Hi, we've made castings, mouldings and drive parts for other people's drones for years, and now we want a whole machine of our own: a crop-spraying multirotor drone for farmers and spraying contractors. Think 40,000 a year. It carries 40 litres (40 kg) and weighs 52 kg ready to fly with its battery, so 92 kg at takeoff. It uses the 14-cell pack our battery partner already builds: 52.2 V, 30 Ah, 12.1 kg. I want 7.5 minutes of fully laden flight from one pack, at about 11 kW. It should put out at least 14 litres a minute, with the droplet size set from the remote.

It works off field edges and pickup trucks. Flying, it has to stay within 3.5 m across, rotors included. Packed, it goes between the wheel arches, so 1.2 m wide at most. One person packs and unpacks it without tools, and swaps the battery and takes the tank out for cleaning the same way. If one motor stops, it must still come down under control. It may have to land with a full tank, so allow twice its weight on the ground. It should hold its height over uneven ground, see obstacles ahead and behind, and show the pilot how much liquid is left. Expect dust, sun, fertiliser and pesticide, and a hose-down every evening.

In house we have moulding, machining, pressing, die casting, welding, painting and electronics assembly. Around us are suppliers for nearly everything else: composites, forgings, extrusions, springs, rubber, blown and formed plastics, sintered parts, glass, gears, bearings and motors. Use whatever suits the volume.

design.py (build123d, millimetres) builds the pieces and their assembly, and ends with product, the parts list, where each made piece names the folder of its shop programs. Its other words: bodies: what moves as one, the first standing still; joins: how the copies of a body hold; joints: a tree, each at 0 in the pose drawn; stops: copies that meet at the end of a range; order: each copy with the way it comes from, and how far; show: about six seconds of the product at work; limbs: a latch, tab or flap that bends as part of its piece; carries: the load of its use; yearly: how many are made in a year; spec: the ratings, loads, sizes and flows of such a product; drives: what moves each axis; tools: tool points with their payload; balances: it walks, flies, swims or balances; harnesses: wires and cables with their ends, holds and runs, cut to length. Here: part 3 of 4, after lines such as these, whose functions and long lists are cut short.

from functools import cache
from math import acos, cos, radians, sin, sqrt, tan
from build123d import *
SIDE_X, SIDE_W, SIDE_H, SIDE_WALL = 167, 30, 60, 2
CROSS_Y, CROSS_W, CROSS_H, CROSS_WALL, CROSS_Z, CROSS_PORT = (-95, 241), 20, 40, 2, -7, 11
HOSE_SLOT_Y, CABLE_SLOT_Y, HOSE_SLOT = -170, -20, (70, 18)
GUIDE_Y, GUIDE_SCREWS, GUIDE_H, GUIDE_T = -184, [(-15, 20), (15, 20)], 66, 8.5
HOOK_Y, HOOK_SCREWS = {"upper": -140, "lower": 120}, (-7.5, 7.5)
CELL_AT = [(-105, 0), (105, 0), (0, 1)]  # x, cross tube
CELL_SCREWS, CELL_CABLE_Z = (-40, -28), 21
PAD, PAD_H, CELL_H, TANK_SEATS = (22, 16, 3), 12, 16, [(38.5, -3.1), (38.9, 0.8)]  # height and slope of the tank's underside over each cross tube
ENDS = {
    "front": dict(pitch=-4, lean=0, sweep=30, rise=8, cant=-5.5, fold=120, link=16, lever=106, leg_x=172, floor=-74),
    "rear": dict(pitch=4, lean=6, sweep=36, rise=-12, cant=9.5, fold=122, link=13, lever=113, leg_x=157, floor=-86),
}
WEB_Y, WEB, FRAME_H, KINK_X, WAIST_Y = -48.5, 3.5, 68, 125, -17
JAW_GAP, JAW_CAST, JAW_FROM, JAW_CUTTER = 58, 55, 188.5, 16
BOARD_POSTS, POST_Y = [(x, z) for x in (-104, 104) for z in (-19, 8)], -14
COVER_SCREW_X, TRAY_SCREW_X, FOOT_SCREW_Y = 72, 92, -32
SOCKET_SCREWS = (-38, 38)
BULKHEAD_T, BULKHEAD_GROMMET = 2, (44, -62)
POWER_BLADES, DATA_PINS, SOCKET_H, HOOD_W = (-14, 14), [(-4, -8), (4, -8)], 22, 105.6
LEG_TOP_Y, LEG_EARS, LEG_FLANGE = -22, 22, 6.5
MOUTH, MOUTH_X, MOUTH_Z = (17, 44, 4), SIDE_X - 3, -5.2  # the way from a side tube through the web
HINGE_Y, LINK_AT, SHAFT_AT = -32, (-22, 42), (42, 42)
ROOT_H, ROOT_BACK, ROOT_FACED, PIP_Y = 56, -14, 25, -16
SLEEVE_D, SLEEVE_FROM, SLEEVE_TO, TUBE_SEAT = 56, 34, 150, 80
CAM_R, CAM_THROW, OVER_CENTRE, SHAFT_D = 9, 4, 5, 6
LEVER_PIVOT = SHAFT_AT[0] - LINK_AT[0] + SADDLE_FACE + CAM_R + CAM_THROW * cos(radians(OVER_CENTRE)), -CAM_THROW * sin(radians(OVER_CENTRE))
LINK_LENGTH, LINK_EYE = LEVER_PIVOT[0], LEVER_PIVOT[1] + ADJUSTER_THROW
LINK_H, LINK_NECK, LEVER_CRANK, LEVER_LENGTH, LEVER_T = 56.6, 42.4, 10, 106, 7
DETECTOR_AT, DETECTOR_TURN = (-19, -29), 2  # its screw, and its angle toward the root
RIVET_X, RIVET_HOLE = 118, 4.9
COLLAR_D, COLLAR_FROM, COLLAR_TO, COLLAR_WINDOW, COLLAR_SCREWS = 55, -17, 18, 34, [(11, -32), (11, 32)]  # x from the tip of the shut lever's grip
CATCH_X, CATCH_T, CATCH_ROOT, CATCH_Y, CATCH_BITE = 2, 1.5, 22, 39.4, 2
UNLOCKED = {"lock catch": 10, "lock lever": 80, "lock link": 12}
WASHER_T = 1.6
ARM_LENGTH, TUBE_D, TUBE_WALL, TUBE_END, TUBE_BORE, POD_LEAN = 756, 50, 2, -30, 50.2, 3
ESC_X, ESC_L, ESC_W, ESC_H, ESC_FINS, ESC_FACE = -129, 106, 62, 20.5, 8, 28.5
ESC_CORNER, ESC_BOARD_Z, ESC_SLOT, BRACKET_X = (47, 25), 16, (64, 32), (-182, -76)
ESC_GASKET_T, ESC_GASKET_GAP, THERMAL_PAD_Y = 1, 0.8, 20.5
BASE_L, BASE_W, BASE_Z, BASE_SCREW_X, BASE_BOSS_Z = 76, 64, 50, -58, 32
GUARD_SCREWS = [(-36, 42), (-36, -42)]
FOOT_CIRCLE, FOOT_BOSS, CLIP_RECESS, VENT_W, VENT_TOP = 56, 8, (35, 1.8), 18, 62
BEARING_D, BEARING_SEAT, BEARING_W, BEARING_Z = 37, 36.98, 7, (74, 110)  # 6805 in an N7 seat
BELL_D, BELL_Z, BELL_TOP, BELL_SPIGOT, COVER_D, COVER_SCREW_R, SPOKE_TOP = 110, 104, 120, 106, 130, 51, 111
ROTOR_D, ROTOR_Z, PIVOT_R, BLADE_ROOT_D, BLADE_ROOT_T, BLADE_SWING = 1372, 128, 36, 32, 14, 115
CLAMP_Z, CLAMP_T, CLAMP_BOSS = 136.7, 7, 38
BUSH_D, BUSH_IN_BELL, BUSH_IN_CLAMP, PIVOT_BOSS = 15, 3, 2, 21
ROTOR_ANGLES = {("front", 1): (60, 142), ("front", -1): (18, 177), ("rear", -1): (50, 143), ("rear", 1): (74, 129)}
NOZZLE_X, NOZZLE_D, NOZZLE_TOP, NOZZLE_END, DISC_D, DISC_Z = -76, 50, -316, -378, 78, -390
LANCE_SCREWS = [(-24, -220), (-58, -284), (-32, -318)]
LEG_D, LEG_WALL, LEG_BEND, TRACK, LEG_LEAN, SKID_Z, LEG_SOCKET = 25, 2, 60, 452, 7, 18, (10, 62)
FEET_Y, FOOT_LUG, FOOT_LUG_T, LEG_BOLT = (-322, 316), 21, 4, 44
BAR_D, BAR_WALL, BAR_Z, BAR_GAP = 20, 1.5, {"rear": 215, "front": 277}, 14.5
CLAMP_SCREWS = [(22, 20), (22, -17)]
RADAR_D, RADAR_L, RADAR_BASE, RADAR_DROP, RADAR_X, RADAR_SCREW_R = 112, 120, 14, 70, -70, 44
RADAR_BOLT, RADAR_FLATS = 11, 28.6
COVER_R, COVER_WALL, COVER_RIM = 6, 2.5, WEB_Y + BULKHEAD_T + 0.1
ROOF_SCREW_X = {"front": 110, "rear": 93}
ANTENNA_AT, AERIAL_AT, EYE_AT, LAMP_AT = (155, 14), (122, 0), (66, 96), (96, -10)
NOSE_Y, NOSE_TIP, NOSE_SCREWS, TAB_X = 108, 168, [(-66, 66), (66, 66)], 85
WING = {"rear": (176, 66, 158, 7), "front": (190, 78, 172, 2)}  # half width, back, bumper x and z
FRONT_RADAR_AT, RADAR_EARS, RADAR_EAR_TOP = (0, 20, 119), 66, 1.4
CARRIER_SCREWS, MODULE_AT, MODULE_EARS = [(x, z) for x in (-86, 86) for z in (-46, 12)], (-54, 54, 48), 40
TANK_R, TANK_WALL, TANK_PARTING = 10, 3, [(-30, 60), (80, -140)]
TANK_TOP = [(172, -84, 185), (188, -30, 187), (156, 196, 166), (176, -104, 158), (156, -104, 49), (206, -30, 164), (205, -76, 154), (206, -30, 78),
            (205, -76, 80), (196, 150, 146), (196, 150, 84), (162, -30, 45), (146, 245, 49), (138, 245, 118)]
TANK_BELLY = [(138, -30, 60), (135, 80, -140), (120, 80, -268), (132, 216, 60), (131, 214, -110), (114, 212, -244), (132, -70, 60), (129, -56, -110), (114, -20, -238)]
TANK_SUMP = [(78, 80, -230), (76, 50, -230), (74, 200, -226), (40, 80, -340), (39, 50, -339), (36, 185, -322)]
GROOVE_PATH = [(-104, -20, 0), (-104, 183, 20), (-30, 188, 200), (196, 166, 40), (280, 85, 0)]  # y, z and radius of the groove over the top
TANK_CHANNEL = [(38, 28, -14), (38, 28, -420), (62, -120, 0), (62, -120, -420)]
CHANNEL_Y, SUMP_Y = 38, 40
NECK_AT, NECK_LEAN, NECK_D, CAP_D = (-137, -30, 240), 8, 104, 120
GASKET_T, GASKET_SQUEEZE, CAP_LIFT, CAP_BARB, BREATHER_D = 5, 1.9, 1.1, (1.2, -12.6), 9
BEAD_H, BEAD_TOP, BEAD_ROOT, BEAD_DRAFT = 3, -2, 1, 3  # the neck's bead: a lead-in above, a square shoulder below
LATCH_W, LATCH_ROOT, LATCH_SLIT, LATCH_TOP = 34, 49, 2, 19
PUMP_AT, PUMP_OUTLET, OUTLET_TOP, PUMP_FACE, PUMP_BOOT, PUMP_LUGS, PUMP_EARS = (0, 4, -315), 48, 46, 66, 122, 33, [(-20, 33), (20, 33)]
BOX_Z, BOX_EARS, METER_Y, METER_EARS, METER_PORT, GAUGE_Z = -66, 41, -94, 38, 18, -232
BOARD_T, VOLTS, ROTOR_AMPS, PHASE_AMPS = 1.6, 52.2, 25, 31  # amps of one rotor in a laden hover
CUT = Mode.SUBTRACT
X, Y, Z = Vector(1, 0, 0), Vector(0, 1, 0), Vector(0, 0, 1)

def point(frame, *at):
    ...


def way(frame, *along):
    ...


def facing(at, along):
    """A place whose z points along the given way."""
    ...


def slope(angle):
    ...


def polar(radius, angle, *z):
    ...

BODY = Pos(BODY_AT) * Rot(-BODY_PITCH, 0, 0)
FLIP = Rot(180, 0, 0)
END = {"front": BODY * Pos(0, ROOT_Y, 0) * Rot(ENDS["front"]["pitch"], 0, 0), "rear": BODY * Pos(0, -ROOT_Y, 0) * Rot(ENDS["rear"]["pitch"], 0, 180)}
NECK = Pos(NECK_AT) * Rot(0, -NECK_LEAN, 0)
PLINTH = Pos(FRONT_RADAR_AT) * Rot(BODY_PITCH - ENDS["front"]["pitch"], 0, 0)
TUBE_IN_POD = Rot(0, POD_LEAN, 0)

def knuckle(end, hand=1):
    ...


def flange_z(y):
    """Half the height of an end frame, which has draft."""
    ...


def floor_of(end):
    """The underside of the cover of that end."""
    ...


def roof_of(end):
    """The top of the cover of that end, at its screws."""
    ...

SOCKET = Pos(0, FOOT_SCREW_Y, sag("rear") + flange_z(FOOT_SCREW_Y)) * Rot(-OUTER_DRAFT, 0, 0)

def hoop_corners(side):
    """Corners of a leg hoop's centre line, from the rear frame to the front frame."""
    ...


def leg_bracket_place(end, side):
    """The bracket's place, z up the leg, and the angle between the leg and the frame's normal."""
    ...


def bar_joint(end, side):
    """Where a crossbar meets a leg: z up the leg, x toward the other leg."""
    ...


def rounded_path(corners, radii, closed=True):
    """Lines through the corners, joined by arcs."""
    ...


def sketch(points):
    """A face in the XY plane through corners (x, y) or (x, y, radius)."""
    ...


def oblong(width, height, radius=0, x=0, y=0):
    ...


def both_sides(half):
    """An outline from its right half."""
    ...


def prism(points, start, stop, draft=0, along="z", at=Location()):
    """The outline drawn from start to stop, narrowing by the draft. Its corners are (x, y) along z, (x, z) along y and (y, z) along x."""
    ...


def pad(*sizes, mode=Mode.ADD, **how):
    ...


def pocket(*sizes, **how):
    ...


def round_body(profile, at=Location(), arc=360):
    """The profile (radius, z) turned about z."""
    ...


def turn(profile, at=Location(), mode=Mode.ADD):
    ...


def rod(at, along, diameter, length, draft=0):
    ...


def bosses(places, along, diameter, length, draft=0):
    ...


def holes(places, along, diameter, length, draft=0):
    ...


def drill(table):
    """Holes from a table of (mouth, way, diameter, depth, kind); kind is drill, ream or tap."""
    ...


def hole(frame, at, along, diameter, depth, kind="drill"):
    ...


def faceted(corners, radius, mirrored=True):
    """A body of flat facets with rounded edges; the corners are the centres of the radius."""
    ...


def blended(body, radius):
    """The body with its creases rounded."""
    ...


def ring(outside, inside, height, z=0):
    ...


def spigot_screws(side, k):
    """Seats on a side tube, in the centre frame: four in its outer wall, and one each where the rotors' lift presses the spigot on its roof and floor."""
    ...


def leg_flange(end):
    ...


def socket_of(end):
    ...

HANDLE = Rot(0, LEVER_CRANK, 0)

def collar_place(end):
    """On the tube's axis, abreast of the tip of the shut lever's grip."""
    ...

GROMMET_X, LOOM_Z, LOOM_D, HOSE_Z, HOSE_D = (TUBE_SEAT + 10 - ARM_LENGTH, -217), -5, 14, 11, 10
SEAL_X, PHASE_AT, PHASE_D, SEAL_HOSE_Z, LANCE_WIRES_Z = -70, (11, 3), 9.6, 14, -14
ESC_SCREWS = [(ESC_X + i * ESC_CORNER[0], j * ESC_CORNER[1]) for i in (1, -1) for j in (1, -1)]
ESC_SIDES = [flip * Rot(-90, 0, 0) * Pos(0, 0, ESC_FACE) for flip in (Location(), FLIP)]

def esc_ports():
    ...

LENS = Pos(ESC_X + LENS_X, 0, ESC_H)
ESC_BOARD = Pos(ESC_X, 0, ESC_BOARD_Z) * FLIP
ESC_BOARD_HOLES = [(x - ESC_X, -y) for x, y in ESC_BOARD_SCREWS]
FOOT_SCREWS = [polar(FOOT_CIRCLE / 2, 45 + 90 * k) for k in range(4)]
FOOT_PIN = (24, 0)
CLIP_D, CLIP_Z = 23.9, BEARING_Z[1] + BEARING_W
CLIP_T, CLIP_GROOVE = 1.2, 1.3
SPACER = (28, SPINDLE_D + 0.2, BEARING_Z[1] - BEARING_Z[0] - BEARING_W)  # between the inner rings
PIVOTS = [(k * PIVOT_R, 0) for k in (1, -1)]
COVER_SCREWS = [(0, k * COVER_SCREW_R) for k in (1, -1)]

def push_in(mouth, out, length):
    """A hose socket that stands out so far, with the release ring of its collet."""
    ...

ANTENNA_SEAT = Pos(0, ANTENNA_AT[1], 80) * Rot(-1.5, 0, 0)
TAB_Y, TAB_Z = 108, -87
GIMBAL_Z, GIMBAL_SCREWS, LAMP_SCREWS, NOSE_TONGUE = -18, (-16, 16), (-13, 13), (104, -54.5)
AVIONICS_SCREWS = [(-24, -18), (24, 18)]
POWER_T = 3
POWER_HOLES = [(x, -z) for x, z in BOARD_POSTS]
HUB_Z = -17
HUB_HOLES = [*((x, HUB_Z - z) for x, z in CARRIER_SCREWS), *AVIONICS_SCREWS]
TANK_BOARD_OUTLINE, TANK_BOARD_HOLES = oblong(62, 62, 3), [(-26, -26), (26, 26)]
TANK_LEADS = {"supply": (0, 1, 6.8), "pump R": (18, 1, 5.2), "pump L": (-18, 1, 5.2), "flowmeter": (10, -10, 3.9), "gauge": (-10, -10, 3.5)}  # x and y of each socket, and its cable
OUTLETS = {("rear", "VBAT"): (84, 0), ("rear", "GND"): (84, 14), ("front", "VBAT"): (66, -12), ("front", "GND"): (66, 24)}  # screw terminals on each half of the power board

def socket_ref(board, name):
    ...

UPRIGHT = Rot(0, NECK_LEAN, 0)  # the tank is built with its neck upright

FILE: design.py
@cache
def tank_body(inset):
    radius, neck, floor = TANK_R - inset, NECK_D / 2 - inset, 36 + 0.28 * inset
    section = Pos(0, GROOVE_PATH[0][0] + inset, GROOVE_PATH[0][1]) * sketch(both_sides([(floor, 0, TANK_R + inset), (floor + 60, -36)]))
    groove = Solid.sweep(section, rounded_path([Vector(0, y, z) for y, z, _ in GROOVE_PATH], [row[2] for row in GROOVE_PATH], closed=False))
    top = blended(faceted(TANK_TOP, radius) - groove, 8 - inset)
    belly = blended(faceted(TANK_BELLY, radius) - faceted(TANK_CHANNEL, TANK_R + inset), 8 - inset)
    body = blended(top + blended(belly + faceted(TANK_SUMP, radius), 2 + inset), 3 + inset)
    with BuildPart() as part:
        add(UPRIGHT * body)
        catch, crest = CAP_LIFT + CAP_BARB[1], BEAD_H - 0.1 * inset
        low, high = catch - BEAD_ROOT + inset / 2, BEAD_TOP - inset / 2
        shoulder = [(neck + BEAD_ROOT, catch), (neck + crest, catch + (crest - BEAD_ROOT) * slope(BEAD_DRAFT))]
        underside = [(neck + crest, low + crest)] if inset else shoulder  # only the side on the mould is square
        bead = [(neck, low, inset), *underside, (neck + crest, high - crest), (neck, high, inset)]
        turn([(0, -70), (neck, -70), *bead, (neck, 40 + inset), (0, 40 + inset)], UPRIGHT * NECK)
        fillet(part.edges(Select.NEW), 2 + inset)
    return part.part


def tank_holes():
    return [hole(UPRIGHT, (0, SUMP_Y, PUMP_AT[2]), Y, 25, 5), hole(UPRIGHT, (0, CHANNEL_Y, GAUGE_Z), Y, 14, 5)]


def make_tank():
    with BuildPart() as part:
        add(tank_body(0))
        add(tank_body(TANK_WALL), mode=CUT)
        pocket(oblong(150, 150), 0, 60, at=UPRIGHT * NECK)
        drill(tank_holes())
    return part.part


def latch_window(angle):
    return prism(oblong(4.8, 22, 0, NECK_D / 2 + 3.3), 6, CAP_BARB[1], 0.6, at=Rot(0, 0, angle))


def latch_slits(angle):
    return [prism(oblong(20, LATCH_SLIT + 0.4, 0, LATCH_ROOT + 10, k * (LATCH_W + LATCH_SLIT) / 2), LATCH_TOP + 1, -20, 0.6, at=Rot(0, 0, angle)) for k in (1, -1)]


def make_filler_cap():
    """Two latches, slit free of the skirt, rock on webs of the top and catch 1.8 deep under the shoulder of the neck's bead; 30 N on their tabs lets them go."""
    rim, tip, catch = CAP_D / 2, NECK_D / 2 + CAP_BARB[0], CAP_BARB[1]
    with BuildPart() as part:
        turn([(0, 16), (24, 16, 3), (25, 5), (rim - 1.5, 5, 3), (rim - 1, -20), (rim - 3.8, -20), (rim - 4.4, 2), (22.4, 2), (21.4, 13.4), (0, 13.4)])
        for k in range(12):
            if k % 6:
                pad(oblong(3.4, 5, 0, rim - 0.8), -20, 2, 1.5, at=Rot(0, 0, 30 * k))  # grip ribs
            pad(oblong(4.4, 2.4, 0, 25.4), 4, 14, 1.5, at=Rot(0, 0, 30 * k + 15))  # ribs round the breather's dome
        for angle in (0, 180):
            latch = Rot(0, 0, angle)
            pocket(oblong(20, LATCH_W + LATCH_SLIT, 0, LATCH_ROOT + 11), -21, 6, at=latch)
            pad([(LATCH_ROOT, 2), (rim - 3, 2), (rim - 2.6, -20), (rim + 1, -20), (rim + 0.4, LATCH_TOP, 1), (rim - 2, LATCH_TOP, 1), (rim - 2.3, 5), (LATCH_ROOT, 5)],
                -(LATCH_W + LATCH_SLIT) / 2, (LATCH_W + LATCH_SLIT) / 2, along="y", at=latch)
            add([latch_window(angle), *latch_slits(angle)], mode=CUT)
            add(prism([(rim - 2, catch), (tip, catch), (tip + 0.1, catch - 1.2), (rim - 2, -19.6)], -15, 15, along="y", at=latch) & prism(oblong(20, 20, 0, rim - 5), -10, -20, 1, at=latch))
        holes([(0, 0, 12)], Z, BREATHER_D, 5)
    return part.part


def make_breather():
    """Duckbill valve that lets air into the tank as it empties; z from the cap's top."""
    neck = BREATHER_D / 2 + 0.2
    with BuildPart() as part:
        turn([(3, 1.2), (7, 1.2), (7, 0), (neck, 0), (neck, -2.6), (neck + 0.5, -2.7), (4, -5), (1.2, -13), (0.4, -13), (3, -5)])
    return part.part


def make_level_gauge():
    """Its rubber sleeve is drawn as squeezed in the tank's wall."""
    with BuildPart() as part:
        turn([(0, -24), (5, -22), (6.8, -8), (7.35, -4.2), (7.03, -3.6), (7.03, 0), (11, 0), (11, 6), (0, 6)])
    return part.part


BOX = Pos(0, CHANNEL_Y, BOX_Z) * Rot(90, 0, 0)  # z points aft, y up
BOX_H, BOX_SCREWS, METER_SCREWS = 9, [(0, k * BOX_EARS) for k in (1, -1)], [(0, METER_Y + k * METER_EARS) for k in (1, -1)]
BOX_COVER_H, BOX_WINDOW, BOX_WINDOW_Y, BOX_GASKET_T, BOX_GASKET_GAP = 40, (54, 24), -4, 1, 0.8
BOX_RIM = both_sides([(5, -BOX_EARS - 4.5, 4), (5, -35), (35, -35, 5), (35, 35, 5), (5, 35), (5, BOX_EARS + 4.5, 4)])


def make_board_box():
    """Welded in the tank's channel; carries the tank board and the flowmeter."""
    posts = TANK_BOARD_HOLES + BOX_SCREWS + METER_SCREWS
    with BuildPart() as part:
        pad(both_sides([(37, BOX_EARS + 6, 6), (37, METER_Y - METER_EARS - 6, 6)]), 0, 2.5, 2)
        pad(oblong(70, 70, 5), 2, BOX_H, 1)
        pocket(oblong(65, 65, 3), BOX_H, 2.5, 1)
        bosses([(*at, 2) for at in posts], Z, 7, BOX_H - 2, 1)
        holes([(*at, BOX_H) for at in posts], -Z, 2.3, BOX_H, 0.6)
    return part.part


def make_box_cover():
    """Shuts in the board and its plugs."""
    with BuildPart() as part:
        pad(oblong(70, 70, 5), 0, BOX_COVER_H, 1)
        pad(oblong(10, 2 * BOX_EARS + 9, 4), 0, 2, 2)
        pocket(oblong(66, 66, 3), 0, BOX_COVER_H - 2, 1)
        pocket(oblong(*BOX_WINDOW, 3, 0, BOX_WINDOW_Y), BOX_COVER_H, BOX_COVER_H - 2, 2)  # for the grommet
        holes([(*at, 0) for at in BOX_SCREWS], Z, 3.2, 2)
    return part.part


def make_box_gasket():
    with BuildPart() as part:
        pad(BOX_RIM, 0, BOX_GASKET_T)
        pocket(oblong(64, 64, 3), 0, BOX_GASKET_T)
        holes([(*at, 0) for at in BOX_SCREWS], Z, 3.2, BOX_GASKET_T)
    return part.part


def make_box_grommet():
    """Bonded in the cover's window, and tight round five cables; z from the cover's top."""
    width, height = BOX_WINDOW
    with BuildPart() as part:
        pad(oblong(width + 5, height + 5, 5, 0, BOX_WINDOW_Y), 0, 1.5, 2)
        pad(oblong(width, height, 3, 0, BOX_WINDOW_Y), 0, -3, 2)
        for x, y, bore in TANK_LEADS.values():
            holes([(x, y, -3)], Z, bore, 5)
    return part.part


def make_flowmeter():
    """Two channels: in from below, out to the rear."""
    level = CHANNEL_Y - PUMP_AT[1] - BOX_H
    with BuildPart() as part:
        pad(oblong(54, 64, 6), 0, 40)
        chamfer(part.edges().group_by(Axis.Z)[-1], 3)
        pad(oblong(12, 2 * METER_EARS + 9, 4), 0, 2)
        for x in (-METER_PORT, METER_PORT):
            push_in((x, -39, level), -Y, 9)
            push_in((x, 16, 52), Z, 16)
            holes([(x, 19, level)], -Y, 7, 60)
            holes([(x, 16, level)], Z, 6.8, 30)
        holes([(0, k * METER_EARS, 0) for k in (1, -1)], Z, 3.2, 2)
    return part.part


PUMP = Pos(PUMP_AT) * Rot(90, 0, 0)  # z points aft, y up
FLANGE_Z = PUMP_AT[1] - SUMP_Y
PUMP_SPINDLE_D, PUMP_SPINDLE_Z, PUMP_INLET_R = 4, (40, 90), 9.6
IMPELLER_Z, THRUST_WASHERS, MAGNET_BORE, MAGNET_FLAT, PUMP_BUSH_D = (50, 84), (47.8, 85.2), 12, 5.2, 7
BARREL_NOSE, BARREL_D, BARREL_THREAD, BARREL_END, CAP_FLOOR = FLANGE_Z + 3.6, 53, (32, 42), 44, 45.5


def make_outlet_flange():
    """Welded on the sump."""
    with BuildPart() as part:
        pad(both_sides([(24, -23, 12), (28, 40, 7)]), FLANGE_Z, FLANGE_Z + 3, 2)
        turn([(0, FLANGE_Z + 1), (20.4, FLANGE_Z + 1), (20, -20), (0, -20)])
        turn([(0, FLANGE_Z), (12.5, FLANGE_Z), (12.6, FLANGE_Z + 3), (17, FLANGE_Z + 3), (17.3, -20), (0, -20)], mode=CUT)
        bosses([(*at, FLANGE_Z + 2) for at in PUMP_EARS], Z, 8.4, -FLANGE_Z - 2, 0.8)
        holes([(*at, 0) for at in PUMP_EARS], -Z, 2.95, 14, 0.6)
        holes([(*at, FLANGE_Z) for at in PUMP_EARS], Z, 4.6, -FLANGE_Z - 16.5, 1)
    return part.part

def volute_core(k):
    """The room for one impeller and its inlet."""
    return round_body([(0, 18), (PUMP_INLET_R, 18), (PUMP_INLET_R + 0.4, 41), (22.6, 41.2), (23, PUMP_FACE - 1.5), (25.8, PUMP_FACE - 1.5), (25.9, PUMP_FACE + 1), (0, PUMP_FACE + 1)], Rot(0, 90 * k, 0))


def spider(k):
    """A rib across the inlet, with the seat of the spindle's front end."""
    boss = round_body([(1.3, 18), (3.8, 18), (3.5, THRUST_WASHERS[0]), (1.98, THRUST_WASHERS[0]), (1.98, PUMP_SPINDLE_Z[0]), (1.5, PUMP_SPINDLE_Z[0])])
    return Rot(0, 90 * k, 0) * (boss + [prism(oblong(2.4, 9, 0, 0, j * 7), 18, 39, 0.6) for j in (1, -1)])


def outlet_core(k):
    return rod((k * PUMP_OUTLET, OUTLET_TOP + 1, 0), -Y, 7, OUTLET_TOP - 18, 0.5)


def strainer_core():
    return round_body([(0, -40), (13.2, -40), (13.6, -17), (23.2, -16.8), (24, CAP_FLOOR), (0, CAP_FLOOR)])


@cache
def pump_moulding():
    """Strainer barrel between two volutes."""
    with BuildPart() as part:
        turn([(0, BARREL_NOSE), (15.45, BARREL_NOSE), (15.5, BARREL_NOSE + 2.3), (16.8, BARREL_NOSE + 2.3), (17.1, -20), (26.8, -19.8), (27.2, 0),
              (26.8, BARREL_THREAD[1]), (25.5, BARREL_THREAD[1]), (25.4, BARREL_END), (0, BARREL_END)])
        for k in (1, -1):
            turn([(0, 20), (PUMP_INLET_R + 3.2, 20), (PUMP_INLET_R + 3.2, 37.6), (26, 38.2), (26, PUMP_FACE - 6), (28.5, PUMP_FACE - 5), (28.5, PUMP_FACE), (0, PUMP_FACE)], Rot(0, 90 * k, 0))
            for j in (1, -1):
                pad(oblong(7, 3.5, 0, j * 28.5), k * PUMP_FACE, k * (PUMP_FACE - 10), along="x")
                bosses([(k * PUMP_FACE, j * PUMP_LUGS, 0)], X * -k, 7.6, 10)
            bosses([(k * PUMP_OUTLET, 20, 0)], Y, HOSE_D, OUTLET_TOP - 20)
            pad([(k * 12, 22), (k * 22, 12), (k * 26, 39, 5), (k * 14, 39, 5)], 0, 4, 2)
            add([volute_core(k), outlet_core(k), *lug_pins(k)], mode=CUT)
            add(spider(k))
        add(strainer_core(), mode=CUT)
        holes([(*at, 0) for at in PUMP_EARS], Z, 3.8, 4)
    return part.part


def make_pump_body():
    """The cap's M53 x 1.5 thread is cut after moulding."""
    with BuildPart() as part:
        add(pump_moulding())
        turn([(BARREL_D / 2, BARREL_THREAD[0] - 3), (30, BARREL_THREAD[0] - 3), (30, BARREL_END), (BARREL_D / 2, BARREL_END)], mode=CUT)
    return part.part


def lug_pins(k):
    return [rod((k * PUMP_FACE, j * PUMP_LUGS, 0), X * -k, 2.95, 10, 0.6) for j in (1, -1)]


def make_hose_clamp():
    """Squeezes its rubber sleeve round a pump's outlet below z = 0, and round the hose above."""
    with BuildPart() as part:
        turn([(HOSE_D / 2, -8), (8.5, -8), (8.5, 6), (HOSE_D / 2 + 1, 6), (HOSE_D / 2, 4)])
        pad(oblong(11, 8, 2, 12.5), -5, 4)
        bosses([(13, -7, -0.5)], Y, 6, 14)  # screw
    return part.part


def make_strainer():
    """The cage, without the mesh over its windows."""
    with BuildPart() as part:
        turn([(14.5, -16.8), (23.25, -16.8), (23.3, -14), (16, -14), (16, CAP_FLOOR), (14.5, CAP_FLOOR)])
        for z in (-4, 8, 20, 32):
            holes([(-20, 0, z)], X, 9, 40)
            holes([(0, -20, z)], Y, 9, 40)
    return part.part


def strainer_cap_moulding():
    mouth, top = BARREL_THREAD[0], CAP_FLOOR + 3
    with BuildPart() as part:
        turn([(0, top), (29.4, top, 2), (30, mouth), (25.8, mouth), (25.65, CAP_FLOOR), (0, CAP_FLOOR)])
        for k in range(8):
            pad(oblong(4, 4, 0, 30.5), mouth, top - 2.5, 2, at=Rot(0, 0, 45 * k))
        pad(oblong(44, 3), top - 0.5, top + 8, 2)
    return part.part


def make_strainer_cap():
    with BuildPart() as part:
        add(strainer_cap_moulding())
        holes([(0, 0, BARREL_THREAD[1] + 1)], -Z, BARREL_D, 20)
    return part.part


def make_pump_cup():
    """Keeps the liquid from the motor. One spigot centres it in the volute, the other the motor on it; z along the pump's axis."""
    with BuildPart() as part:
        pad(both_sides([(5, -39, 5), (29, -17, 22), (29, 17, 22), (5, 39, 5)]), PUMP_FACE, PUMP_FACE + 3, 2)
        turn([(20.8, PUMP_FACE), (22.9, PUMP_FACE), (22.85, PUMP_FACE - 3), (22.3, PUMP_FACE - 3.6), (21, PUMP_FACE - 3.6)])
        turn([(19, PUMP_FACE + 3), (20.95, PUMP_FACE + 3), (20.9, PUMP_FACE + 4.1), (20.5, PUMP_FACE + 4.5), (19.2, PUMP_FACE + 4.5)])
        bosses([(0, 0, PUMP_FACE + 2)], Z, 27.4, 24, 0.6)
        holes([(0, 0, PUMP_FACE)], Z, 24, 23.5, 0.6)
        bosses([(0, 0, 90)], -Z, 9, 89 - THRUST_WASHERS[1], 1)
        holes([(0, 0, PUMP_SPINDLE_Z[1] + 0.3)], -Z, PUMP_SPINDLE_D + 0.05, 6)
        holes([(0, k * PUMP_LUGS, PUMP_FACE) for k in (1, -1)], Z, 3.8, 3)
    return part.part


def make_pump_spindle():
    """Held at both ends, by the inlet's spider and by the cup."""
    start, stop = PUMP_SPINDLE_Z
    with BuildPart() as part:
        bosses([(0, 0, start)], Z, PUMP_SPINDLE_D, stop - start)
        chamfer(part.edges().filter_by(GeomType.CIRCLE), 0.3)
    return part.part


def make_pump_bush():
    """Its flange runs on a ceramic washer."""
    bore, seat = PUMP_SPINDLE_D / 2 + 0.03, PUMP_BUSH_D / 2 + 0.03
    with BuildPart() as part:
        turn([(bore, 1), (6.5, 1), (6.5, 0), (seat, 0), (seat, -9.6), (seat - 0.4, -10), (bore, -10)])
    return part.part


def make_impeller_magnet():
    """Shut in between the impeller's shoulder and a bush's flange."""
    with BuildPart() as part:
        add(ring(21, MAGNET_BORE, 14))
        pad(oblong(2, 8, 0, MAGNET_FLAT + 1), 0, 14)
    return part.part


def impeller_moulding():
    with BuildPart() as part:
        turn([(3.4, IMPELLER_Z[0]), (5.8, IMPELLER_Z[0]), (6, 58), (21, 58), (20.9, 60.5), (7.1, 60.5), (7, 70), (6.09, 70), (5.96, IMPELLER_Z[1]), (3.4, IMPELLER_Z[1]), (3.2, 67)])
        for k in range(6):
            pad(oblong(13, 2.4, 0, 14), 58.5, 42.2, 1, at=Rot(0, 0, 60 * k))
        pocket(oblong(2, 8, 0, MAGNET_FLAT + 0.9), 85, 70, 0.5)  # flat that the magnet drives
    return part.part


def impeller_holes():
    return [hole(Location(), (0, 0, IMPELLER_Z[0]), Z, PUMP_BUSH_D, 35, "ream")]


def make_impeller():
    with BuildPart() as part:
        add(impeller_moulding())
        drill(impeller_holes())
    return part.part


def make_pump_motor():
    start = PUMP_FACE + 3
    with BuildPart() as part:
        turn([(0, start), (27, start), (27, 98), (23, 101), (23, 138), (0, 138)])
        pad(oblong(10, 2 * PUMP_LUGS + 10, 4.5), start, start + 4)
        pad([polar(33, 22.5 + 45 * k) for k in range(8)], 136, 149, 20)
        bosses([(0, 20, PUMP_BOOT)], Y, 16, 22, 6)  # cable boot
        holes([(0, 0, start)], Z, 42, 28)
        holes([(0, 0, start)], Z, 8.1, 66)
        holes([(0, k * PUMP_LUGS, start) for k in (1, -1)], Z, 3.8, 4)
    return part.part


def make_pump_rotor():
    """Shaft and outer magnet ring."""
    with BuildPart() as part:
        turn([(14.5, 71), (20, 71), (20, 96.5), (4, 96.5), (4, 135), (0, 135), (0, 93), (14.5, 93)])
    return part.part


# ---- Assembly: each copy is placed, given to a body and put in at its step
COPIES, BODIES, ORDER, JOINS, JOINTS, STOPS, DRIVES, LIMBS = {}, {"frame": []}, [], [], [], [], [], []


def fit(steps, piece, place, body="frame", along=Z, travel=30, **joins):
    """One more copy of the piece. It comes in along that way of its own; joins are given as glue=copy, press=copy and so on."""
    COPIES.setdefault(piece, []).append(place)
    name = f"{piece}-{len(COPIES[piece])}"
    BODIES.setdefault(body, []).append(name)
    JOINS.extend([name, other, how] for how, others in joins.items() for other in ([others] if isinstance(others, str) else others))
    if along is None:
        steps[-1]["put"].append(name)
    else:
        steps.append({"put": [name], "from": way(place, along), "travel": travel} if steps else {"put": [name]})
    return name


def fit_group(steps, name, group, along, travel):
    steps += [{"group": name, "steps": group}, {"put": [f"@{name}"], "from": along, "travel": travel}]


def fasten(steps, screw, frame, places, z=0, body="frame"):
    """Screws along the frame's z, with their heads at that height."""
    return [fit(steps, screw, frame * Pos(*at, z), body, None if k else Z) for k, at in enumerate(places)]


def fit_nut(steps, d, seat, body="frame"):
    fit(steps, f"Washer M{d}", seat, body, travel=16)
    fit(steps, f"Locknut M{d}", seat * Pos(0, 0, WASHER_T), body, travel=14)


def hinge(name, on, moves, place, axis=Z, **more):
    JOINTS.append({"name": name, "type": "hinge", "on": on, "moves": moves, "at": place.position, "axis": way(place, axis), **more})


def limb(name, copy, place, box, root, axis, angle):
    LIMBS.append({"name": name, "of": copy, "box": box, "at": point(place, *root), "axis": way(place, axis), "range": [0, angle]})


def drive(name, on, place, by, rated, peak, speed, axis=Z, **more):
    hinge(name, on, name, place, axis, **more)
    DRIVES.append({"joint": name, "by": by, "rated": rated, "peak": peak, "speed": speed})


SIDES = {1: "right", -1: "left"}
FORWARD = Rot(-90, 0, 0)  # turns z to y
POWER_BOARD = END["rear"] * Pos(0, POST_Y, 0) * FORWARD
CARRIER = END["front"] * Pos(0, POST_Y, 0) * FORWARD
HUB_BOARD = CARRIER * Pos(0, -HUB_Z, 9)
REAR_RADAR = Plane((RADAR_X, bar_joint("rear", 1).position.Y, BAR_Z["rear"] - RADAR_DROP), x_dir=Y, z_dir=X).location


def assemble_frame():
    for k, y in enumerate(CROSS_Y):
        if k:
            fit(ORDER, "Right side tube", BODY * Pos(SIDE_X, 0, 0), along=X)
        fit(ORDER, "Cross tube", BODY * Pos(0, y, CROSS_Z), along=-X)
    fit(ORDER, "Left side tube", BODY * Pos(-SIDE_X, 0, 0), along=-X)
    walls = {side: BODY * Plane((side * SIDE_X, 0, 0), x_dir=Y * side, z_dir=X * side).location for side in SIDES}
    for side, wall in walls.items():
        fasten(ORDER, "Cross tube screw, thread lock", wall, [(side * y, CROSS_Z + z) for y in CROSS_Y for z in (-CROSS_PORT, CROSS_PORT)], SIDE_WALL - SIDE_W / 2)
    for end, k in (("front", 1), ("rear", -1)):
        fit(ORDER, f"{end.title()} frame", END[end], along=way(END[end].inverse() * BODY, Y * k), travel=60)
    for side, wall in walls.items():
        for seat in (*spigot_screws(side, 1), *spigot_screws(side, -1)):
            fit(ORDER, "Frame screw, thread lock", BODY * seat)
        tube, inner = f"{SIDES[side].title()} side tube-1", wall * Pos(side * GUIDE_Y, 0, -SIDE_W / 2) * Rot(0, 180, 0)
        hook_screws = {which: [(side * y + step, 0) for step in HOOK_SCREWS] for which, y in HOOK_Y.items()}
        for seat in (*(inner * Pos(at) for at in GUIDE_SCREWS), *(wall * Pos(*at, SIDE_W / 2) for pair in hook_screws.values() for at in pair)):
            fit(ORDER, "Rivet nut", seat, crimp=tube)
        fit(ORDER, "Cell cable grommet", wall * Pos(side * CROSS_Y[0], CELL_CABLE_Z, -SIDE_W / 2) * FLIP, travel=10, snap=tube)
        for y in (HOSE_SLOT_Y, CABLE_SLOT_Y):
            fit(ORDER, "Slot edging", BODY * Pos(side * SIDE_X, y, -SIDE_H / 2) * FLIP, travel=10, snap=tube)
        fit(ORDER, "Battery guide", inner)
        fasten(ORDER, "Screw M4", inner, GUIDE_SCREWS, 3)
        for which, y in HOOK_Y.items():
            fit(ORDER, f"{which.title()} arm hook", BODY * Pos(side * (SIDE_X + SIDE_W / 2), y, 0) * Rot(0, 0, 90 - 90 * side), along=X)
            fasten(ORDER, "Screw M4", wall, hook_screws[which], SIDE_W / 2 + 3.95)
    for x, tube in CELL_AT:
        place = BODY * Pos(x, CROSS_Y[tube], CROSS_Z + CROSS_H / 2) * Rot(0, 0, 180 * (x < 0))
        cell = fit(ORDER, "Load cell", place)
        fasten(ORDER, "Cap screw M4, thread lock", place, [(step, 0) for step in CELL_SCREWS], 8)
        fit(ORDER, "Tank pad", place * Pos(0, 0, CELL_H), glue=cell)
    fit(ORDER, "Cell cable grommet", END["front"] * facing((BULKHEAD_GROMMET[0], WEB_Y, BULKHEAD_GROMMET[1]), -Y), travel=10, snap="Front frame-1")


def assemble_legs():
    for side, word in SIDES.items():
        group = []
        hoop, corners = fit(group, f"{word.title()} leg hoop", Location()), hoop_corners(side)
        for y in FEET_Y:
            shoe = Plane((corners[1].X, y, SKID_Z), x_dir=Y * side, z_dir=X * side).location
            halves = {"Cap screw M4, thread lock": shoe, "Locknut M4": shoe * Rot(0, 180, 0)}
            for half in halves.values():
                fit(group, "Foot", half, glue=hoop)
            for fastener, half in halves.items():
                fasten(group, fastener, half, [(0, FOOT_LUG)], FOOT_LUG_T)
        for end in ENDS:
            place = leg_bracket_place(end, side)[0]
            fit(group, f"{end.title()} leg bracket", place, travel=60)
            fit(group, "Leg bolt", place * Pos(0, 18, -LEG_BOLT) * FORWARD, travel=50)
            fit(group, "Locknut M5", place * Pos(0, -18, -LEG_BOLT) * Rot(90, 0, 0))
        fit_group(ORDER, f"{word} leg", group, -Z, 30)
        for end in ENDS:
            fasten(ORDER, "Leg screw, thread lock", leg_bracket_place(end, side)[0] * leg_flange(end) * FLIP, [(-LEG_EARS, 0), (LEG_EARS, 0)], LEG_FLANGE)
    for end in ENDS:
        group, middle = [], bar_joint(end, 1).position
        bar = fit(group if end == "rear" else ORDER, f"{end.title()} crossbar", Pos(0, middle.Y, middle.Z), along=Y)
        if end == "rear":
            fit(group, "Rear radar base", REAR_RADAR, along=-Y)
            fit(group, "Rear radome", REAR_RADAR * Pos(0, 0, RADAR_BASE), along=None)
            for piece, place in (("Radar bracket", REAR_RADAR * Rot(0, 180, 0)), ("Radar guard", REAR_RADAR * Pos(0, 0, RADAR_BASE + RADAR_L))):
                fit(group, piece, place, travel=140)
                fasten(group, "Screw M4", place, [(-RADAR_SCREW_R, 0), (RADAR_SCREW_R, 0)], 4)
                aft = way(place.inverse(), -Y)
                for fastener, out in (("Radar bolt", aft), ("Locknut M4", -aft)):
                    fit(group, fastener, place * facing(out * RADAR_FLATS / 2 + (0, RADAR_DROP, RADAR_BOLT), out), travel=40)
            fit_group(ORDER, "rear radar", group, -Y, 80)
        for side, word in SIDES.items():
            place = bar_joint(end, side)
            fit(ORDER, "Crossbar clamp back", place, along=-Y, clamp=[bar, f"{word.title()} leg hoop-1"])
            fit(ORDER, "Crossbar clamp cap", place, along=Y, clamp=[bar, f"{word.title()} leg hoop-1"])
            fasten(ORDER, "Long tapping screw", place * FORWARD, [(x, -z) for x, z in CLAMP_SCREWS], 5)


def detector_place(end, hand):
    return END[end] * knuckle(end, hand) * Pos(DETECTOR_AT[0], hand * DETECTOR_AT[1], JAW_GAP / 2) * Rot(0, 0, 90 - hand * (90 + DETECTOR_TURN))


def assemble_boards():
    for end in ENDS:
        for hand in (1, -1):
            place = detector_place(end, hand)
            fit(ORDER, "Arm detector", place, along=-Z, travel=12)
            fasten(ORDER, "Detector screw", place, [(0, 0)], flange_z((END[end].inverse() * place).position.Y - 2) - JAW_GAP / 2)
    group = []
    board = fit(group, "Power board", POWER_BOARD)
    fit(group, "Battery socket", END["rear"] * SOCKET, along=-Y, solder=board)
    for k in (1, -1):
        fit(group, "Terminal barrier", POWER_BOARD * Pos(0, (OUTLETS["rear", "VBAT"][1] + OUTLETS["rear", "GND"][1]) / 2, POWER_T) * Rot(0, 0, 90 - 90 * k), glue=board)
    fit_group(ORDER, "power board", group, way(END["rear"] * SOCKET, Y), 60)
    fasten(ORDER, "Screw M4", POWER_BOARD, POWER_HOLES, POWER_T)
    fasten(ORDER, "Screw M4", END["rear"] * SOCKET, [(x, 0) for x in SOCKET_SCREWS], 4)
    fit(ORDER, "Socket hood", END["rear"] * SOCKET * Pos(0, 0, SOCKET_H), glue="Battery socket-1")
    fit(ORDER, "Board carrier", CARRIER, travel=60)
    fasten(ORDER, "Screw M4", CARRIER, POWER_HOLES, 2.5)
    group = []
    fit(group, "Distribution board", HUB_BOARD)
    fit(group, "Avionics module", HUB_BOARD * Pos(0, 0, BOARD_T))
    fasten(group, "Screw M3", HUB_BOARD * FLIP, [(x, -y) for x, y in AVIONICS_SCREWS])
    fit_group(ORDER, "distribution board", group, way(CARRIER, Z), 40)
    fasten(ORDER, "Tapping screw 2.9", HUB_BOARD, HUB_HOLES[:4], BOARD_T)
    for piece, x in zip(("Radio module", "Spray module"), MODULE_AT):
        fit(ORDER, piece, CARRIER * Pos(x, -MODULE_AT[2], 9))
        fasten(ORDER, "Tapping screw 2.9", COPIES[piece][0], [(-MODULE_EARS, 0), (MODULE_EARS, 0)], 2.5)
    for side in SIDES:
        fit(ORDER, "Frame grommet", END["front"] * Pos(side * MOUTH_X, WEB_Y + WEB, MOUTH_Z) * FORWARD, travel=10, glue="Front frame-1")


def arm_name(end, hand):
    return f"{end} {SIDES[hand if end == 'front' else -hand]}"


def tube_place(end, hand):
    """At the pod's middle, x along the tube."""
    return END[end] * knuckle(end, hand) * Rot(0, -ENDS[end]["rise"], 0) * Pos(ARM_LENGTH, 0, 0) * Rot(-hand * ENDS[end]["cant"], 0, 0)


def pod_place(end, hand):
    return tube_place(end, hand) * TUBE_IN_POD.inverse()


def assemble_controller(steps, name, arm, seat):
    group, place = [], seat * Pos(0, 0, ESC_GASKET_GAP)
    fit(steps, "Controller gasket", seat * Pos(ESC_X, 0, 0), arm)
    case = fit(group, "Controller case", place, arm)
    for k in (1, -1):
        fit(group, "Thermal pad", place * Pos(ESC_X, k * THERMAL_PAD_Y, ESC_BOARD_Z), arm, -Z, glue=case)
    fit(group, "Controller board", place * ESC_BOARD, arm)
    fasten(group, "Screw M3", place * ESC_BOARD, ESC_BOARD_HOLES, BOARD_T, arm)
    fit(group, "Arm lamp lens", place * LENS, arm, glue=case)
    for port in esc_ports():
        fit(group, "Screw M3", place * port, arm)
    fit_group(steps, f"{name} controller", group, way(place, Z), 30)
    fasten(steps, "Controller screw", place, ESC_SCREWS, ESC_H, arm)


def assemble_rotor(steps, name, arm, pod, level, angle, spin):
    flip, rotor = Location() if level > 0 else FLIP, f"{name} rotor"
    fixed, turning, group = pod * flip, pod * Rot(0, 0, angle) * flip, []
    fit(steps, "Motor pin", fixed * Pos(*FOOT_PIN, BASE_Z - 5), arm, press=f"Motor base-{len(COPIES['Motor base'])}")
    carrier = fit(group, "Stator carrier", fixed, arm)
    spindle = fit(group, "Motor spindle", fixed, arm, travel=55, press=carrier)
    fit(group, "Circlip", fixed * Pos(0, 0, BASE_Z - CLIP_T), arm, -Z, 10, snap=spindle)
    fit_group(steps, f"{name} carrier", group, way(fixed, Z), 20)
    fasten(steps, "Cap screw M4, thread lock", fixed, FOOT_SCREWS, BASE_Z + FOOT_BOSS, arm)
    stator, group = fit(steps, "Motor stator", fixed, arm, travel=65, glue=carrier), []
    bell = fit(group, "Motor bell", turning, rotor)
    for z, along in zip(BEARING_Z, (-Z, Z)):
        if along == Z:
            fit(group, "Bearing spacer", turning * Pos(0, 0, z - SPACER[2]), arm, travel=45)
        fit(group, "Bearing outer ring", turning * Pos(0, 0, z), rotor, along, press=bell)
        fit(group, "Bearing inner ring", turning * Pos(0, 0, z), arm, None)
    magnets = fit(group, "Motor magnet ring", turning, rotor, -Z, 40, glue=bell)
    fit_group(steps, f"{name} bell", group, way(fixed, Z), 65)
    fit(steps, "Circlip", fixed * Pos(0, 0, CLIP_Z), arm, travel=10, snap=spindle)
    fit(steps, "Motor cover", turning, rotor)
    fasten(steps, "Screw M3", turning, COVER_SCREWS, SPOKE_TOP + 2, rotor)
    drive(rotor, arm, pod * Pos(0, 0, level * ROTOR_Z), [stator, magnets], 10, 19, 15000, Z * spin)  # the speed is the bare motor's; under its blades it hovers at 1600 rpm
    blades, sense = [], "CCW" if spin > 0 else "CW"
    for k, at in enumerate(PIVOTS):
        body, pivot = f"{name} blade {k + 1}", pod * Rot(0, 0, angle + 180 * k) * Pos(PIVOT_R, 0, level * ROTOR_Z)
        fit(steps, "Blade bush", turning * Pos(*at, BELL_TOP - BUSH_IN_BELL), rotor)
        fit(steps, "Blade friction washer", turning * Pos(*at, BELL_TOP), rotor)
        shots = []
        core = fit(shots, f"Blade core {sense}", pivot, body)
        blades.append(fit(shots, f"Propeller blade {sense}", pivot, body, overmould=core))
        fit_group(steps, body, shots, way(pivot, Z * level), 30)
        washer = fit(steps, "Blade friction washer", turning * Pos(*at, ROTOR_Z + BLADE_ROOT_T / 2), rotor)
        fit(steps, "Blade wave washer", turning * Pos(*at, ROTOR_Z + BLADE_ROOT_T / 2 + 1), rotor)
        hinge(body, rotor, body, pivot, Z * spin, range=[-BLADE_SWING, BLADE_SWING], holds_by=[washer, blades[-1]])
    clamp = fit(steps, "Blade clamp", turning, rotor)
    fasten(steps, "Blade bolt, thread lock", turning, PIVOTS, CLAMP_Z + CLAMP_T, rotor)
    STOPS.extend({"joint": f"{name} blade {k + 1}", "at": at, "between": [blade, clamp]} for k, blade in enumerate(blades) for at in (-BLADE_SWING, BLADE_SWING))
    if level > 0 or "front" in name:
        fit(steps, "Hub cap", turning, rotor, press=clamp)


def assemble_lance(steps, name, arm, pod):
    """The shaft goes in first. Hose and wires are drawn through it and plugged in the open housing, which is then shut round it, aimed, and jammed by the nut."""
    group, nozzle, disc = [], pod * Pos(NOZZLE_X, 0, 0), f"{name} atomizer"
    fit(group, "Lance shaft", pod * FLIP, arm)
    fit(group, "Lance nut", pod * FLIP, arm, -Z, 75)
    fit_group(steps, f"{name} lance shaft", group, way(pod, -Z), 45)
    fit(steps, "Lance shell", pod, arm, -Y)
    fit(steps, "Solenoid valve", pod, arm, Y)
    fit(steps, "Feed elbow", nozzle, arm, Y)
    motor = [fit(steps, "Atomizer motor", nozzle, arm, Y), fit(steps, "Atomizer motor shaft", nozzle, disc, None)]
    fit(steps, "Lance lid", pod, arm, Y)
    fasten(steps, "Tapping screw 2.9", pod * FORWARD, [(x, -z) for x, z in LANCE_SCREWS], 3, arm)
    fit(steps, "Atomizer disc", nozzle, disc, -Z)
    fasten(steps, "Screw M3", nozzle * FLIP, [(0, 0)], 396.5, disc)
    drive(disc, arm, nozzle * Pos(0, 0, DISC_Z), motor, 0.08, 0.2, 84000, -Z)


def unlocked(end, hand):
    return {f"{arm_name(end, hand)} {joint}": angle for joint, angle in UNLOCKED.items()}


def blades_together(end, hand, toward):
    """Joint values with each rotor's blades swung together, pointing so many degrees from outward to the lock's side."""
    name, side, pose = arm_name(end, hand), hand if end == "front" else -hand, {}
    for level, word, angle in zip((1, -1), ("upper", "lower"), ROTOR_ANGLES[end, side]):
        pose |= {f"{name} {word} rotor": (hand * level * (toward * hand - angle) - 90) % 360, f"{name} {word} blade 1": 90, f"{name} {word} blade 2": -86}
    return pose


def arm_grommets(end):
    loom = "Front loom grommet" if end == "front" else "Loom grommet"
    return loom, loom, f"{end.title()} tube seal"


def assemble_arm(end, hand):
    name, side = arm_name(end, hand), hand if end == "front" else -hand
    arm, joint, tube_at, pod, steps = f"{name} arm", END[end] * knuckle(end, hand), tube_place(end, hand), pod_place(end, hand), []
    tube = fit(steps, "Arm tube", tube_at, arm)
    for piece, x, along, travel in zip(arm_grommets(end), (*GROMMET_X, SEAL_X), (-Z, Z, Z), (30, 200, 50)):
        fit(steps, piece, tube_at * Plane((x, 0, 0), x_dir=Y, z_dir=X).location, arm, along, travel, glue=tube)
    root = fit(steps, f"{name.capitalize()} arm root", joint, arm, way(socket_of(end), -Z), 80, glue=tube)
    for flip in (Location(), FLIP):
        fit(steps, "Arm rivet", tube_at * flip * Pos(RIVET_X - ARM_LENGTH, 0, SLEEVE_D / 2), arm, crimp=[root, tube])
    saddle = fit(steps, "Lock saddle", joint * (Location() if hand > 0 else FLIP) * Pos(*SHAFT_AT, 0), arm, Y)
    fit(steps, "Lock cross shaft", joint * Pos(SHAFT_AT[0], hand * SHAFT_AT[1], -15), arm, travel=40, press=[root, saddle])
    plates = [fit(steps, "Friction plate", joint * Rot(0, turned, 90 - 90 * hand) * Pos(0, 0, ROOT_H / 2), arm) for turned in (0, 180)]
    fit(steps, "Controller bracket", tube_at, arm, X, 160, glue=tube)
    fit(steps, "Motor base", pod, arm, way(TUBE_IN_POD, X), 55, glue=tube)
    for flip in (Location(), FLIP):
        fasten(steps, "Screw M4", tube_at * flip, [(BASE_SCREW_X, 0)], BASE_BOSS_Z, arm)
    for level, word, angle in zip((1, -1), ("upper", "lower"), ROTOR_ANGLES[end, side]):
        assemble_rotor(steps, f"{name} {word}", arm, pod, level, angle, hand * level)
    if end == "rear":
        assemble_lance(steps, name, arm, pod)
    for word, face in zip(("upper", "lower"), ESC_SIDES):
        assemble_controller(steps, f"{name} {word}", arm, tube_at * face)
    for piece, k in (("Left motor guard", 1), ("Right motor guard", -1)):
        fit(steps, piece, pod, arm, Y * k, 70)
        fasten(steps, "Cap screw M4, thread lock", pod * Rot(-90 * k, 0, 0), GUARD_SCREWS, BASE_W / 2 + 7, arm)
    fit_group(ORDER, arm, steps, way(joint, X), 45)

    lock = joint * (Location() if hand > 0 else FLIP) * Pos(*LINK_AT, 0)
    pivot, group = lock * Pos(*LEVER_PIVOT, 0), []
    lever_at = pivot * Rot(0, 0, -OVER_CENTRE) * (FLIP if side > 0 else Location())
    lever = fit(group, "Lock lever", lever_at, f"{name} lock lever")
    grip = fit(group, "Lever grip", lever_at * HANDLE, f"{name} lock lever", X, 50, press=lever)
    fit(group, "Lock adjuster", pivot * Rot(0, 0, 90) * (FLIP if side > 0 else Location()), f"{name} lock link", travel=40)
    link = fit(group, "Lock link", lock, f"{name} lock link", -X)
    upright = joint * Pos(LINK_AT[0] + LINK_LENGTH, hand * (LINK_AT[1] + LINK_EYE), 0)
    fit(group, "Lever bolt", upright * Pos(0, 0, LINK_NECK / 2 + 0.06), f"{name} lock link", travel=55)
    fit_nut(group, 6, upright * FLIP * Pos(0, 0, LINK_NECK / 2 + 0.06), f"{name} lock link")
    fit_group(ORDER, f"{name} lock", group, way(lock, 0.6, 0.8, 0), 50)
    for x, y in ((0, HINGE_Y), LINK_AT):
        at = knuckle(end, hand) * Pos(x, hand * y, 0)
        seat = Pos(0, 0, flange_z(at.position.Y - 4))
        fit(ORDER, "Hinge bolt", END[end] * at * seat, travel=85)
        fit_nut(ORDER, 8, END[end] * at * FLIP * seat)
    collar = joint * Pos(collar_place(end).position) * Rot(0, -ENDS[end]["rise"], 0) * (Location() if hand > 0 else FLIP)
    fit(ORDER, "Catch collar back", collar, arm, -Y, clamp=tube)
    catch = fit(ORDER, "Lock catch", collar, arm, clamp=tube)
    ORDER[-1] = {"put": [catch], "path": [way(collar, X * 25), way(collar, Y * 30)]}  # laid on the tube, and slid up to the shut lever
    fasten(ORDER, "Tapping screw 2.9", collar * FORWARD, COLLAR_SCREWS, 3, arm)
    limb(f"{name} lock catch", catch, collar, [(-CATCH_BITE - 1, CATCH_ROOT, -25), (CATCH_X + CATCH_T + 1, CATCH_Y + 10, 25)], (CATCH_X + CATCH_T / 2, CATCH_ROOT, 0), -Z, UNLOCKED["lock catch"])
    before = unlocked(end, hand) | blades_together("front", side, 0) | blades_together("rear", -side, 0)
    if end == "rear":
        before |= unlocked("front", side) | {f"{arm_name('front', side)} fold": ENDS["front"]["fold"]}
    hinge(f"{name} lock link", "frame", f"{name} lock link", lock, range=[0, ENDS[end]["link"]], after={f"{name} {part}": UNLOCKED[part] for part in ("lock catch", "lock lever")}, holds_by="hand")
    hinge(f"{name} lock lever", f"{name} lock link", f"{name} lock lever", pivot, range=[0, ENDS[end]["lever"]], after={f"{name} lock catch": UNLOCKED["lock catch"]}, holds_by=[lever, saddle])
    hinge(f"{name} fold", "frame", arm, joint * Pos(0, hand * HINGE_Y, 0), Z * -hand, range=[0, ENDS[end]["fold"]], after=before, holds_by=[plates[0], f"{end.title()} frame-1"])
    JOINTS.insert(0, JOINTS.pop())
    hook = f"{'Upper' if end == 'front' else 'Lower'} arm hook-{1 if side > 0 else 2}"
    STOPS.extend([{"joint": f"{name} fold", "at": 0, "between": [root, f"{end.title()} frame-1"]}, {"joint": f"{name} fold", "at": ENDS[end]["fold"], "between": [tube, hook]},
                  {"joint": f"{name} lock lever", "at": 0, "between": [grip, root]},
                  {"joint": f"{name} lock lever", "at": ENDS[end]["lever"], "between": [grip, f"Bumper-{len(COPIES['Lock lever'])}"] if end == "front" else [lever, link]}])


def fit_stud(steps, piece, place):
    """A unit with a threaded stud, and its nut behind the cover's wall."""
    fit(steps, piece, place)
    fit(steps, "Thin nut M12", place * FLIP * Pos(0, 0, COVER_WALL), travel=12)


def assemble_covers():
    for end, piece in (("front", "Nose shell"), ("rear", "Rear cover")):
        group, (_, back, x, z) = [], WING[end]
        shell = fit(group, piece, END[end])
        for k in (1, -1):
            fit(group, "Bumper", END[end] * Pos(k * x, back + COVER_R, z) * FORWARD, glue=shell)
            if end == "front":
                fit(group, "Vision camera", END[end] * Pos(k * EYE_AT[0], 88 - COVER_WALL, EYE_AT[1]) * FORWARD, along=-Z, glue=shell)
                fit_stud(group, "Radio aerial", END[end] * floor_of(end) * Pos(k * AERIAL_AT[0], AERIAL_AT[1], 0) * FLIP)
            else:
                fit_stud(group, "RTK antenna", END[end] * ANTENNA_SEAT * Pos(k * ANTENNA_AT[0], 0, 0))
        if end == "front":
            fit(group, "Front radar base", END[end] * PLINTH)
            fit(group, "Front radome", END[end] * PLINTH * Pos(0, 0, 24), along=None)
            fasten(group, "Tapping screw 3.5", END[end] * Pos(FRONT_RADAR_AT), [(-RADAR_EARS, 0), (RADAR_EARS, 0)], RADAR_EAR_TOP)
        fit_group(ORDER, piece.lower(), group, way(END[end], Y), 130)
        seats = (COVER_SCREW_X, TRAY_SCREW_X) if end == "front" else (COVER_SCREW_X,)
        fasten(ORDER, "Screw M4", END[end] * floor_of(end) * FLIP, [(k * x, -FOOT_SCREW_Y) for k in (1, -1) for x in seats])
        fasten(ORDER, "Screw M4", END[end] * roof_of(end), [(k * ROOF_SCREW_X[end], 0) for k in (1, -1)])
    floor = END["rear"] * floor_of("rear")
    fit(ORDER, "Rear lower cover", floor, along=way(floor_of("rear").inverse(), -Z))
    fasten(ORDER, "Screw M4", floor * FLIP, [(k * TRAY_SCREW_X, -FOOT_SCREW_Y) for k in (1, -1)], 2.5)
    fasten(ORDER, "Tapping screw 2.9", END["rear"] * FORWARD, [(x, -TAB_Z) for x in (-TAB_X, TAB_X)], TAB_Y + 3.5)
    group, face = [], END["front"] * Pos(0, NOSE_TIP, 0) * FORWARD
    fit(group, "Nose cover", END["front"])
    for k in (1, -1):
        lamp = face * Pos(k * LAMP_AT[0], -LAMP_AT[1], 0)
        fit(group, "Work lamp", lamp)
        fasten(group, "Screw M3", lamp * FLIP, [(0, y) for y in LAMP_SCREWS], COVER_WALL)
    gimbal = face * Pos(0, -GIMBAL_Z, 0)
    unit = [fit(group, "Camera gimbal motor", gimbal), fit(group, "Pilot camera", gimbal, "camera tilt", None)]
    fasten(group, "Screw M3", gimbal * FLIP, [(x, 0) for x in GIMBAL_SCREWS], COVER_WALL)
    drive("camera tilt", "frame", gimbal * Pos(0, 0, 33), unit, 0.03, 0.06, 90, X, range=[-90, 30])
    fit_group(ORDER, "nose cover", group, way(face, Z), 40)
    fasten(ORDER, "Long tapping screw", END["front"] * FORWARD, [(x, -z) for x, z in NOSE_SCREWS], NOSE_Y + 3)


def pump_place(side):
    return BODY * PUMP * Rot(0, 90 * side, 0)

def assemble_tank():
    steps, box, pump, pumps = [], BODY * BOX, BODY * PUMP, []
    tank = fit(steps, "Tank", BODY * UPRIGHT.inverse(), rests=[f"Tank pad-{k + 1}" for k in range(len(CELL_AT))])
    fit(steps, "Outlet flange", pump, weld=tank)
    for x, tube in CELL_AT:
        height, tilt = TANK_SEATS[tube]
        fit(steps, "Tank seat", BODY * Pos(x, CROSS_Y[tube], height) * Rot(180 + tilt, 0, 0), travel=10, weld=tank)
    fit(steps, "Board box", box, weld=tank)
    fit(steps, "Level gauge", box * Pos(0, GAUGE_Z - BOX_Z, 0), snap=tank)
    fit(steps, "Tank board", box * Pos(0, 0, BOX_H))
    fasten(steps, "Tapping screw 2.9", box, TANK_BOARD_HOLES, BOX_H + BOARD_T)
    fit(steps, "Box gasket", box * Pos(0, 0, BOX_H))
    fit(steps, "Flowmeter", box * Pos(0, METER_Y, BOX_H))
    fasten(steps, "Tapping screw 2.9", box, METER_SCREWS, BOX_H + 2)
    body = fit(pumps, "Pump body", pump)
    fit(pumps, "Strainer", pump, travel=60, press=body)
    fit(pumps, "Strainer seal", pump * Pos(0, 0, (BARREL_END + CAP_FLOOR) / 2))
    fit(pumps, "Strainer cap", pump)
    for side, word in SIDES.items():
        place, name, group = pump_place(side), f"{word} pump", []
        fit(pumps, "Hose clamp", pump * Plane((side * PUMP_OUTLET, OUTLET_TOP, 0), x_dir=X * side, z_dir=Y).location, travel=15, clamp=body)
        fit(pumps, "Pump spindle", place, press=body)
        fit(pumps, "Thrust washer", place * Pos(0, 0, THRUST_WASHERS[0]), travel=45)
        wheel = fit(group, "Impeller", place, name)
        fit(group, "Impeller magnet", place * Pos(0, 0, 70), name, press=wheel)
        for z, flip in zip(IMPELLER_Z, (FLIP, Location())):
            fit(group, "Impeller bush", place * Pos(0, 0, z) * flip, name, press=wheel)
        fit_group(pumps, f"{word} impeller", group, way(place, Z), 50)
        fit(pumps, "Thrust washer", place * Pos(0, 0, THRUST_WASHERS[1]))
        fit(pumps, "Pump seal", place * Pos(0, 0, PUMP_FACE - 0.75))
        fit(pumps, "Pump cup", place)
        motor = [fit(pumps, "Pump motor", place), fit(pumps, "Pump motor rotor", place, name, None)]
        fasten(pumps, "Long tapping screw", place, [(0, -PUMP_LUGS), (0, PUMP_LUGS)], PUMP_FACE + 7)
        drive(name, "frame", place, motor, 0.15, 0.35, 54000)  # rotor and impeller, coupled by their magnets through the cup, are one body
    fit(steps, "Outlet seal", pump * Pos(0, 0, BARREL_NOSE + 1))
    fit_group(steps, "pumps", pumps, way(pump, Z), 30)
    fasten(steps, "Long tapping screw", pump, PUMP_EARS, 4)
    lid = box * Pos(0, 0, BOX_H + BOX_GASKET_GAP)
    cover = fit(steps, "Board box cover", lid)
    fasten(steps, "Tapping screw 2.9", lid, BOX_SCREWS, 2)
    fit(steps, "Box grommet", lid * Pos(0, 0, BOX_COVER_H), travel=10, glue=cover)
    group = []
    cap = fit(group, "Filler cap", BODY * NECK * Pos(0, 0, CAP_LIFT), snap=tank)
    fit(group, "Cap gasket", BODY * NECK * Pos(0, 0, -GASKET_SQUEEZE), along=-Z, press=cap)
    fit(group, "Breather", BODY * NECK * Pos(0, 0, CAP_LIFT + 16), snap=cap)
    fit_group(steps, "filler cap", group, way(BODY * NECK, Z), 30)
    fit_group(ORDER, "tank", steps, way(BODY, Z), 400)
    fit(ORDER, "Battery", BODY * Pos(0, GUIDE_Y, 0), travel=330, snap=["Battery guide-1", "Battery guide-2"])


ARMS = [(end, hand) for end in ENDS for hand in (1, -1)]
assemble_frame()
assemble_legs()
assemble_boards()
for arm_end, arm_hand in ARMS:
    assemble_arm(arm_end, arm_hand)
assemble_covers()
assemble_tank()


# ---- Wiring
# VBAT, 52.2 V, 200 A (345 A peak): battery -> power board. The battery's button and switch cut every drive.
#   8 rotor motors, 25 A each (77 A peak): a controller board each, by the arm looms (the front ones through the extensions) and the phase leads
#   2 atomizer motors with their own drivers, 2.3 A each behind 4 A fuses: rear arm looms
#   The pack reports charge, cell voltages and temperature on a serial line: two pins of its socket -> trunks -> flight controller
# VAUX, 52.2 V, 5.8 A: power board -> two trunks behind a 4 A fuse each -> distribution board -> tank cable -> sealed plug -> tank board
#   2 pump motors with their own drivers, 2.9 A each behind 4 A fuses: pump cables
# VSYS_R, 52.2 V, 0.2 A behind 2 A, by the right trunk: converter F (100 V, 1 A), and nothing else
# VSYS_L, 52.2 V, 1.5 A behind 3 A, by the left trunk: converters A and B (75 V, 5 A each)
# 12 V, on the distribution board:
#   +12V_FLIGHT, 0.7 A, from F or B through a fuse and a diode each: the flight controller, and nothing else
#   +12V_NOSE, 1.9 A behind 2.5 A, from A: radio and spray modules, vision cameras, pilot camera with its tilt servo, 2 arm detectors, 2 lamps (switched by Q1)
#   +12V, 1 A behind 1.5 A, from A by the trunks and the tank cable: 2 valves (switched by Q1 and Q2 of the power board), 2 arm detectors, flowmeter, level gauge
#   +12V_RADAR, 3 A behind 4 A, from B: both radars
# The 3 load cells are fed and read by the spray module.
HARNESSES = []
CORE_COLOURS = ["red", "black", "white", "yellow", "blue", "green", "orange", "brown", "grey", "violet", "pink", "white"]
POLES = (("VBAT", "plus", "red"), ("GND", "minus", "black"))
LETTER = {1: "R", -1: "L"}
HOSE, METER, BOARDS_IN = {"kind": "clear PU hose", "d": HOSE_D}, COPIES["Flowmeter"][0], "Spray module-1"
BULLET, BULLET_Y = {"by": "bullet", "amps": 75, "mm2": 10}, (72, 84)  # AS150
LUG = {"by": "ring M4", "mm2": 10}  # tubular lug, 10 mm2
ESC_BULLET = {"by": "bullet", "amps": 60, "mm2": 4, "keyed": "by its colour and the length of its lead"}  # 4 mm plug, in a socket that is soldered to the board


def plug(board, name, **more):
    return {"board": f"{board}-1", "ref": socket_ref(board, name), "keyed": "by its label and the length of its lead", **more}


def terminal(copy, by, frame, at, out, **more):
    return {"on": copy, "by": by, "at": point(frame, *at), "out": way(frame, out), **more}


def hold(frame, at, along, **how):
    return {"at": point(frame, *at), "along": way(frame, along), **how}


def led(frame, hand, *places):
    """Points on a wire's way, on that hand of the frame."""
    return [point(frame, hand * x, y, z) for x, y, z in places]


def harness(name, after, ends, holds, runs, **contents):
    HARNESSES.append({"name": name, "after": after, "ends": ends, "holds": holds, "runs": runs, **contents})


def cable(name, after, start, route, stop, **kind):
    """One cable or hose; its route is of free lengths, points and holds."""
    holds, run = {}, ["start"]
    for item in route:
        if isinstance(item, dict):
            holds[f"hold {len(holds) + 1}"] = item
        run.append(f"hold {len(holds)}" if isinstance(item, dict) else item)
    harness(name, after, {"start": start, "end": stop}, holds, [[*run, "end"]], cables=[{"from": "start", "to": "end", **kind}])


def cores_of(nets, mm2, amps):
    """The supply's cores carry the amps."""
    loads = {"GND": amps, "VSYS_L": 1.5, "VSYS_R": 0.2, "+12V": 0.5}
    return {"kind": f"{len(nets)}x{mm2} cable", "cores": [[net, str(k + 1), str(k + 1), CORE_COLOURS[k], amps if k < 2 else loads.get(net, 0.05)] for k, net in enumerate(nets)]}
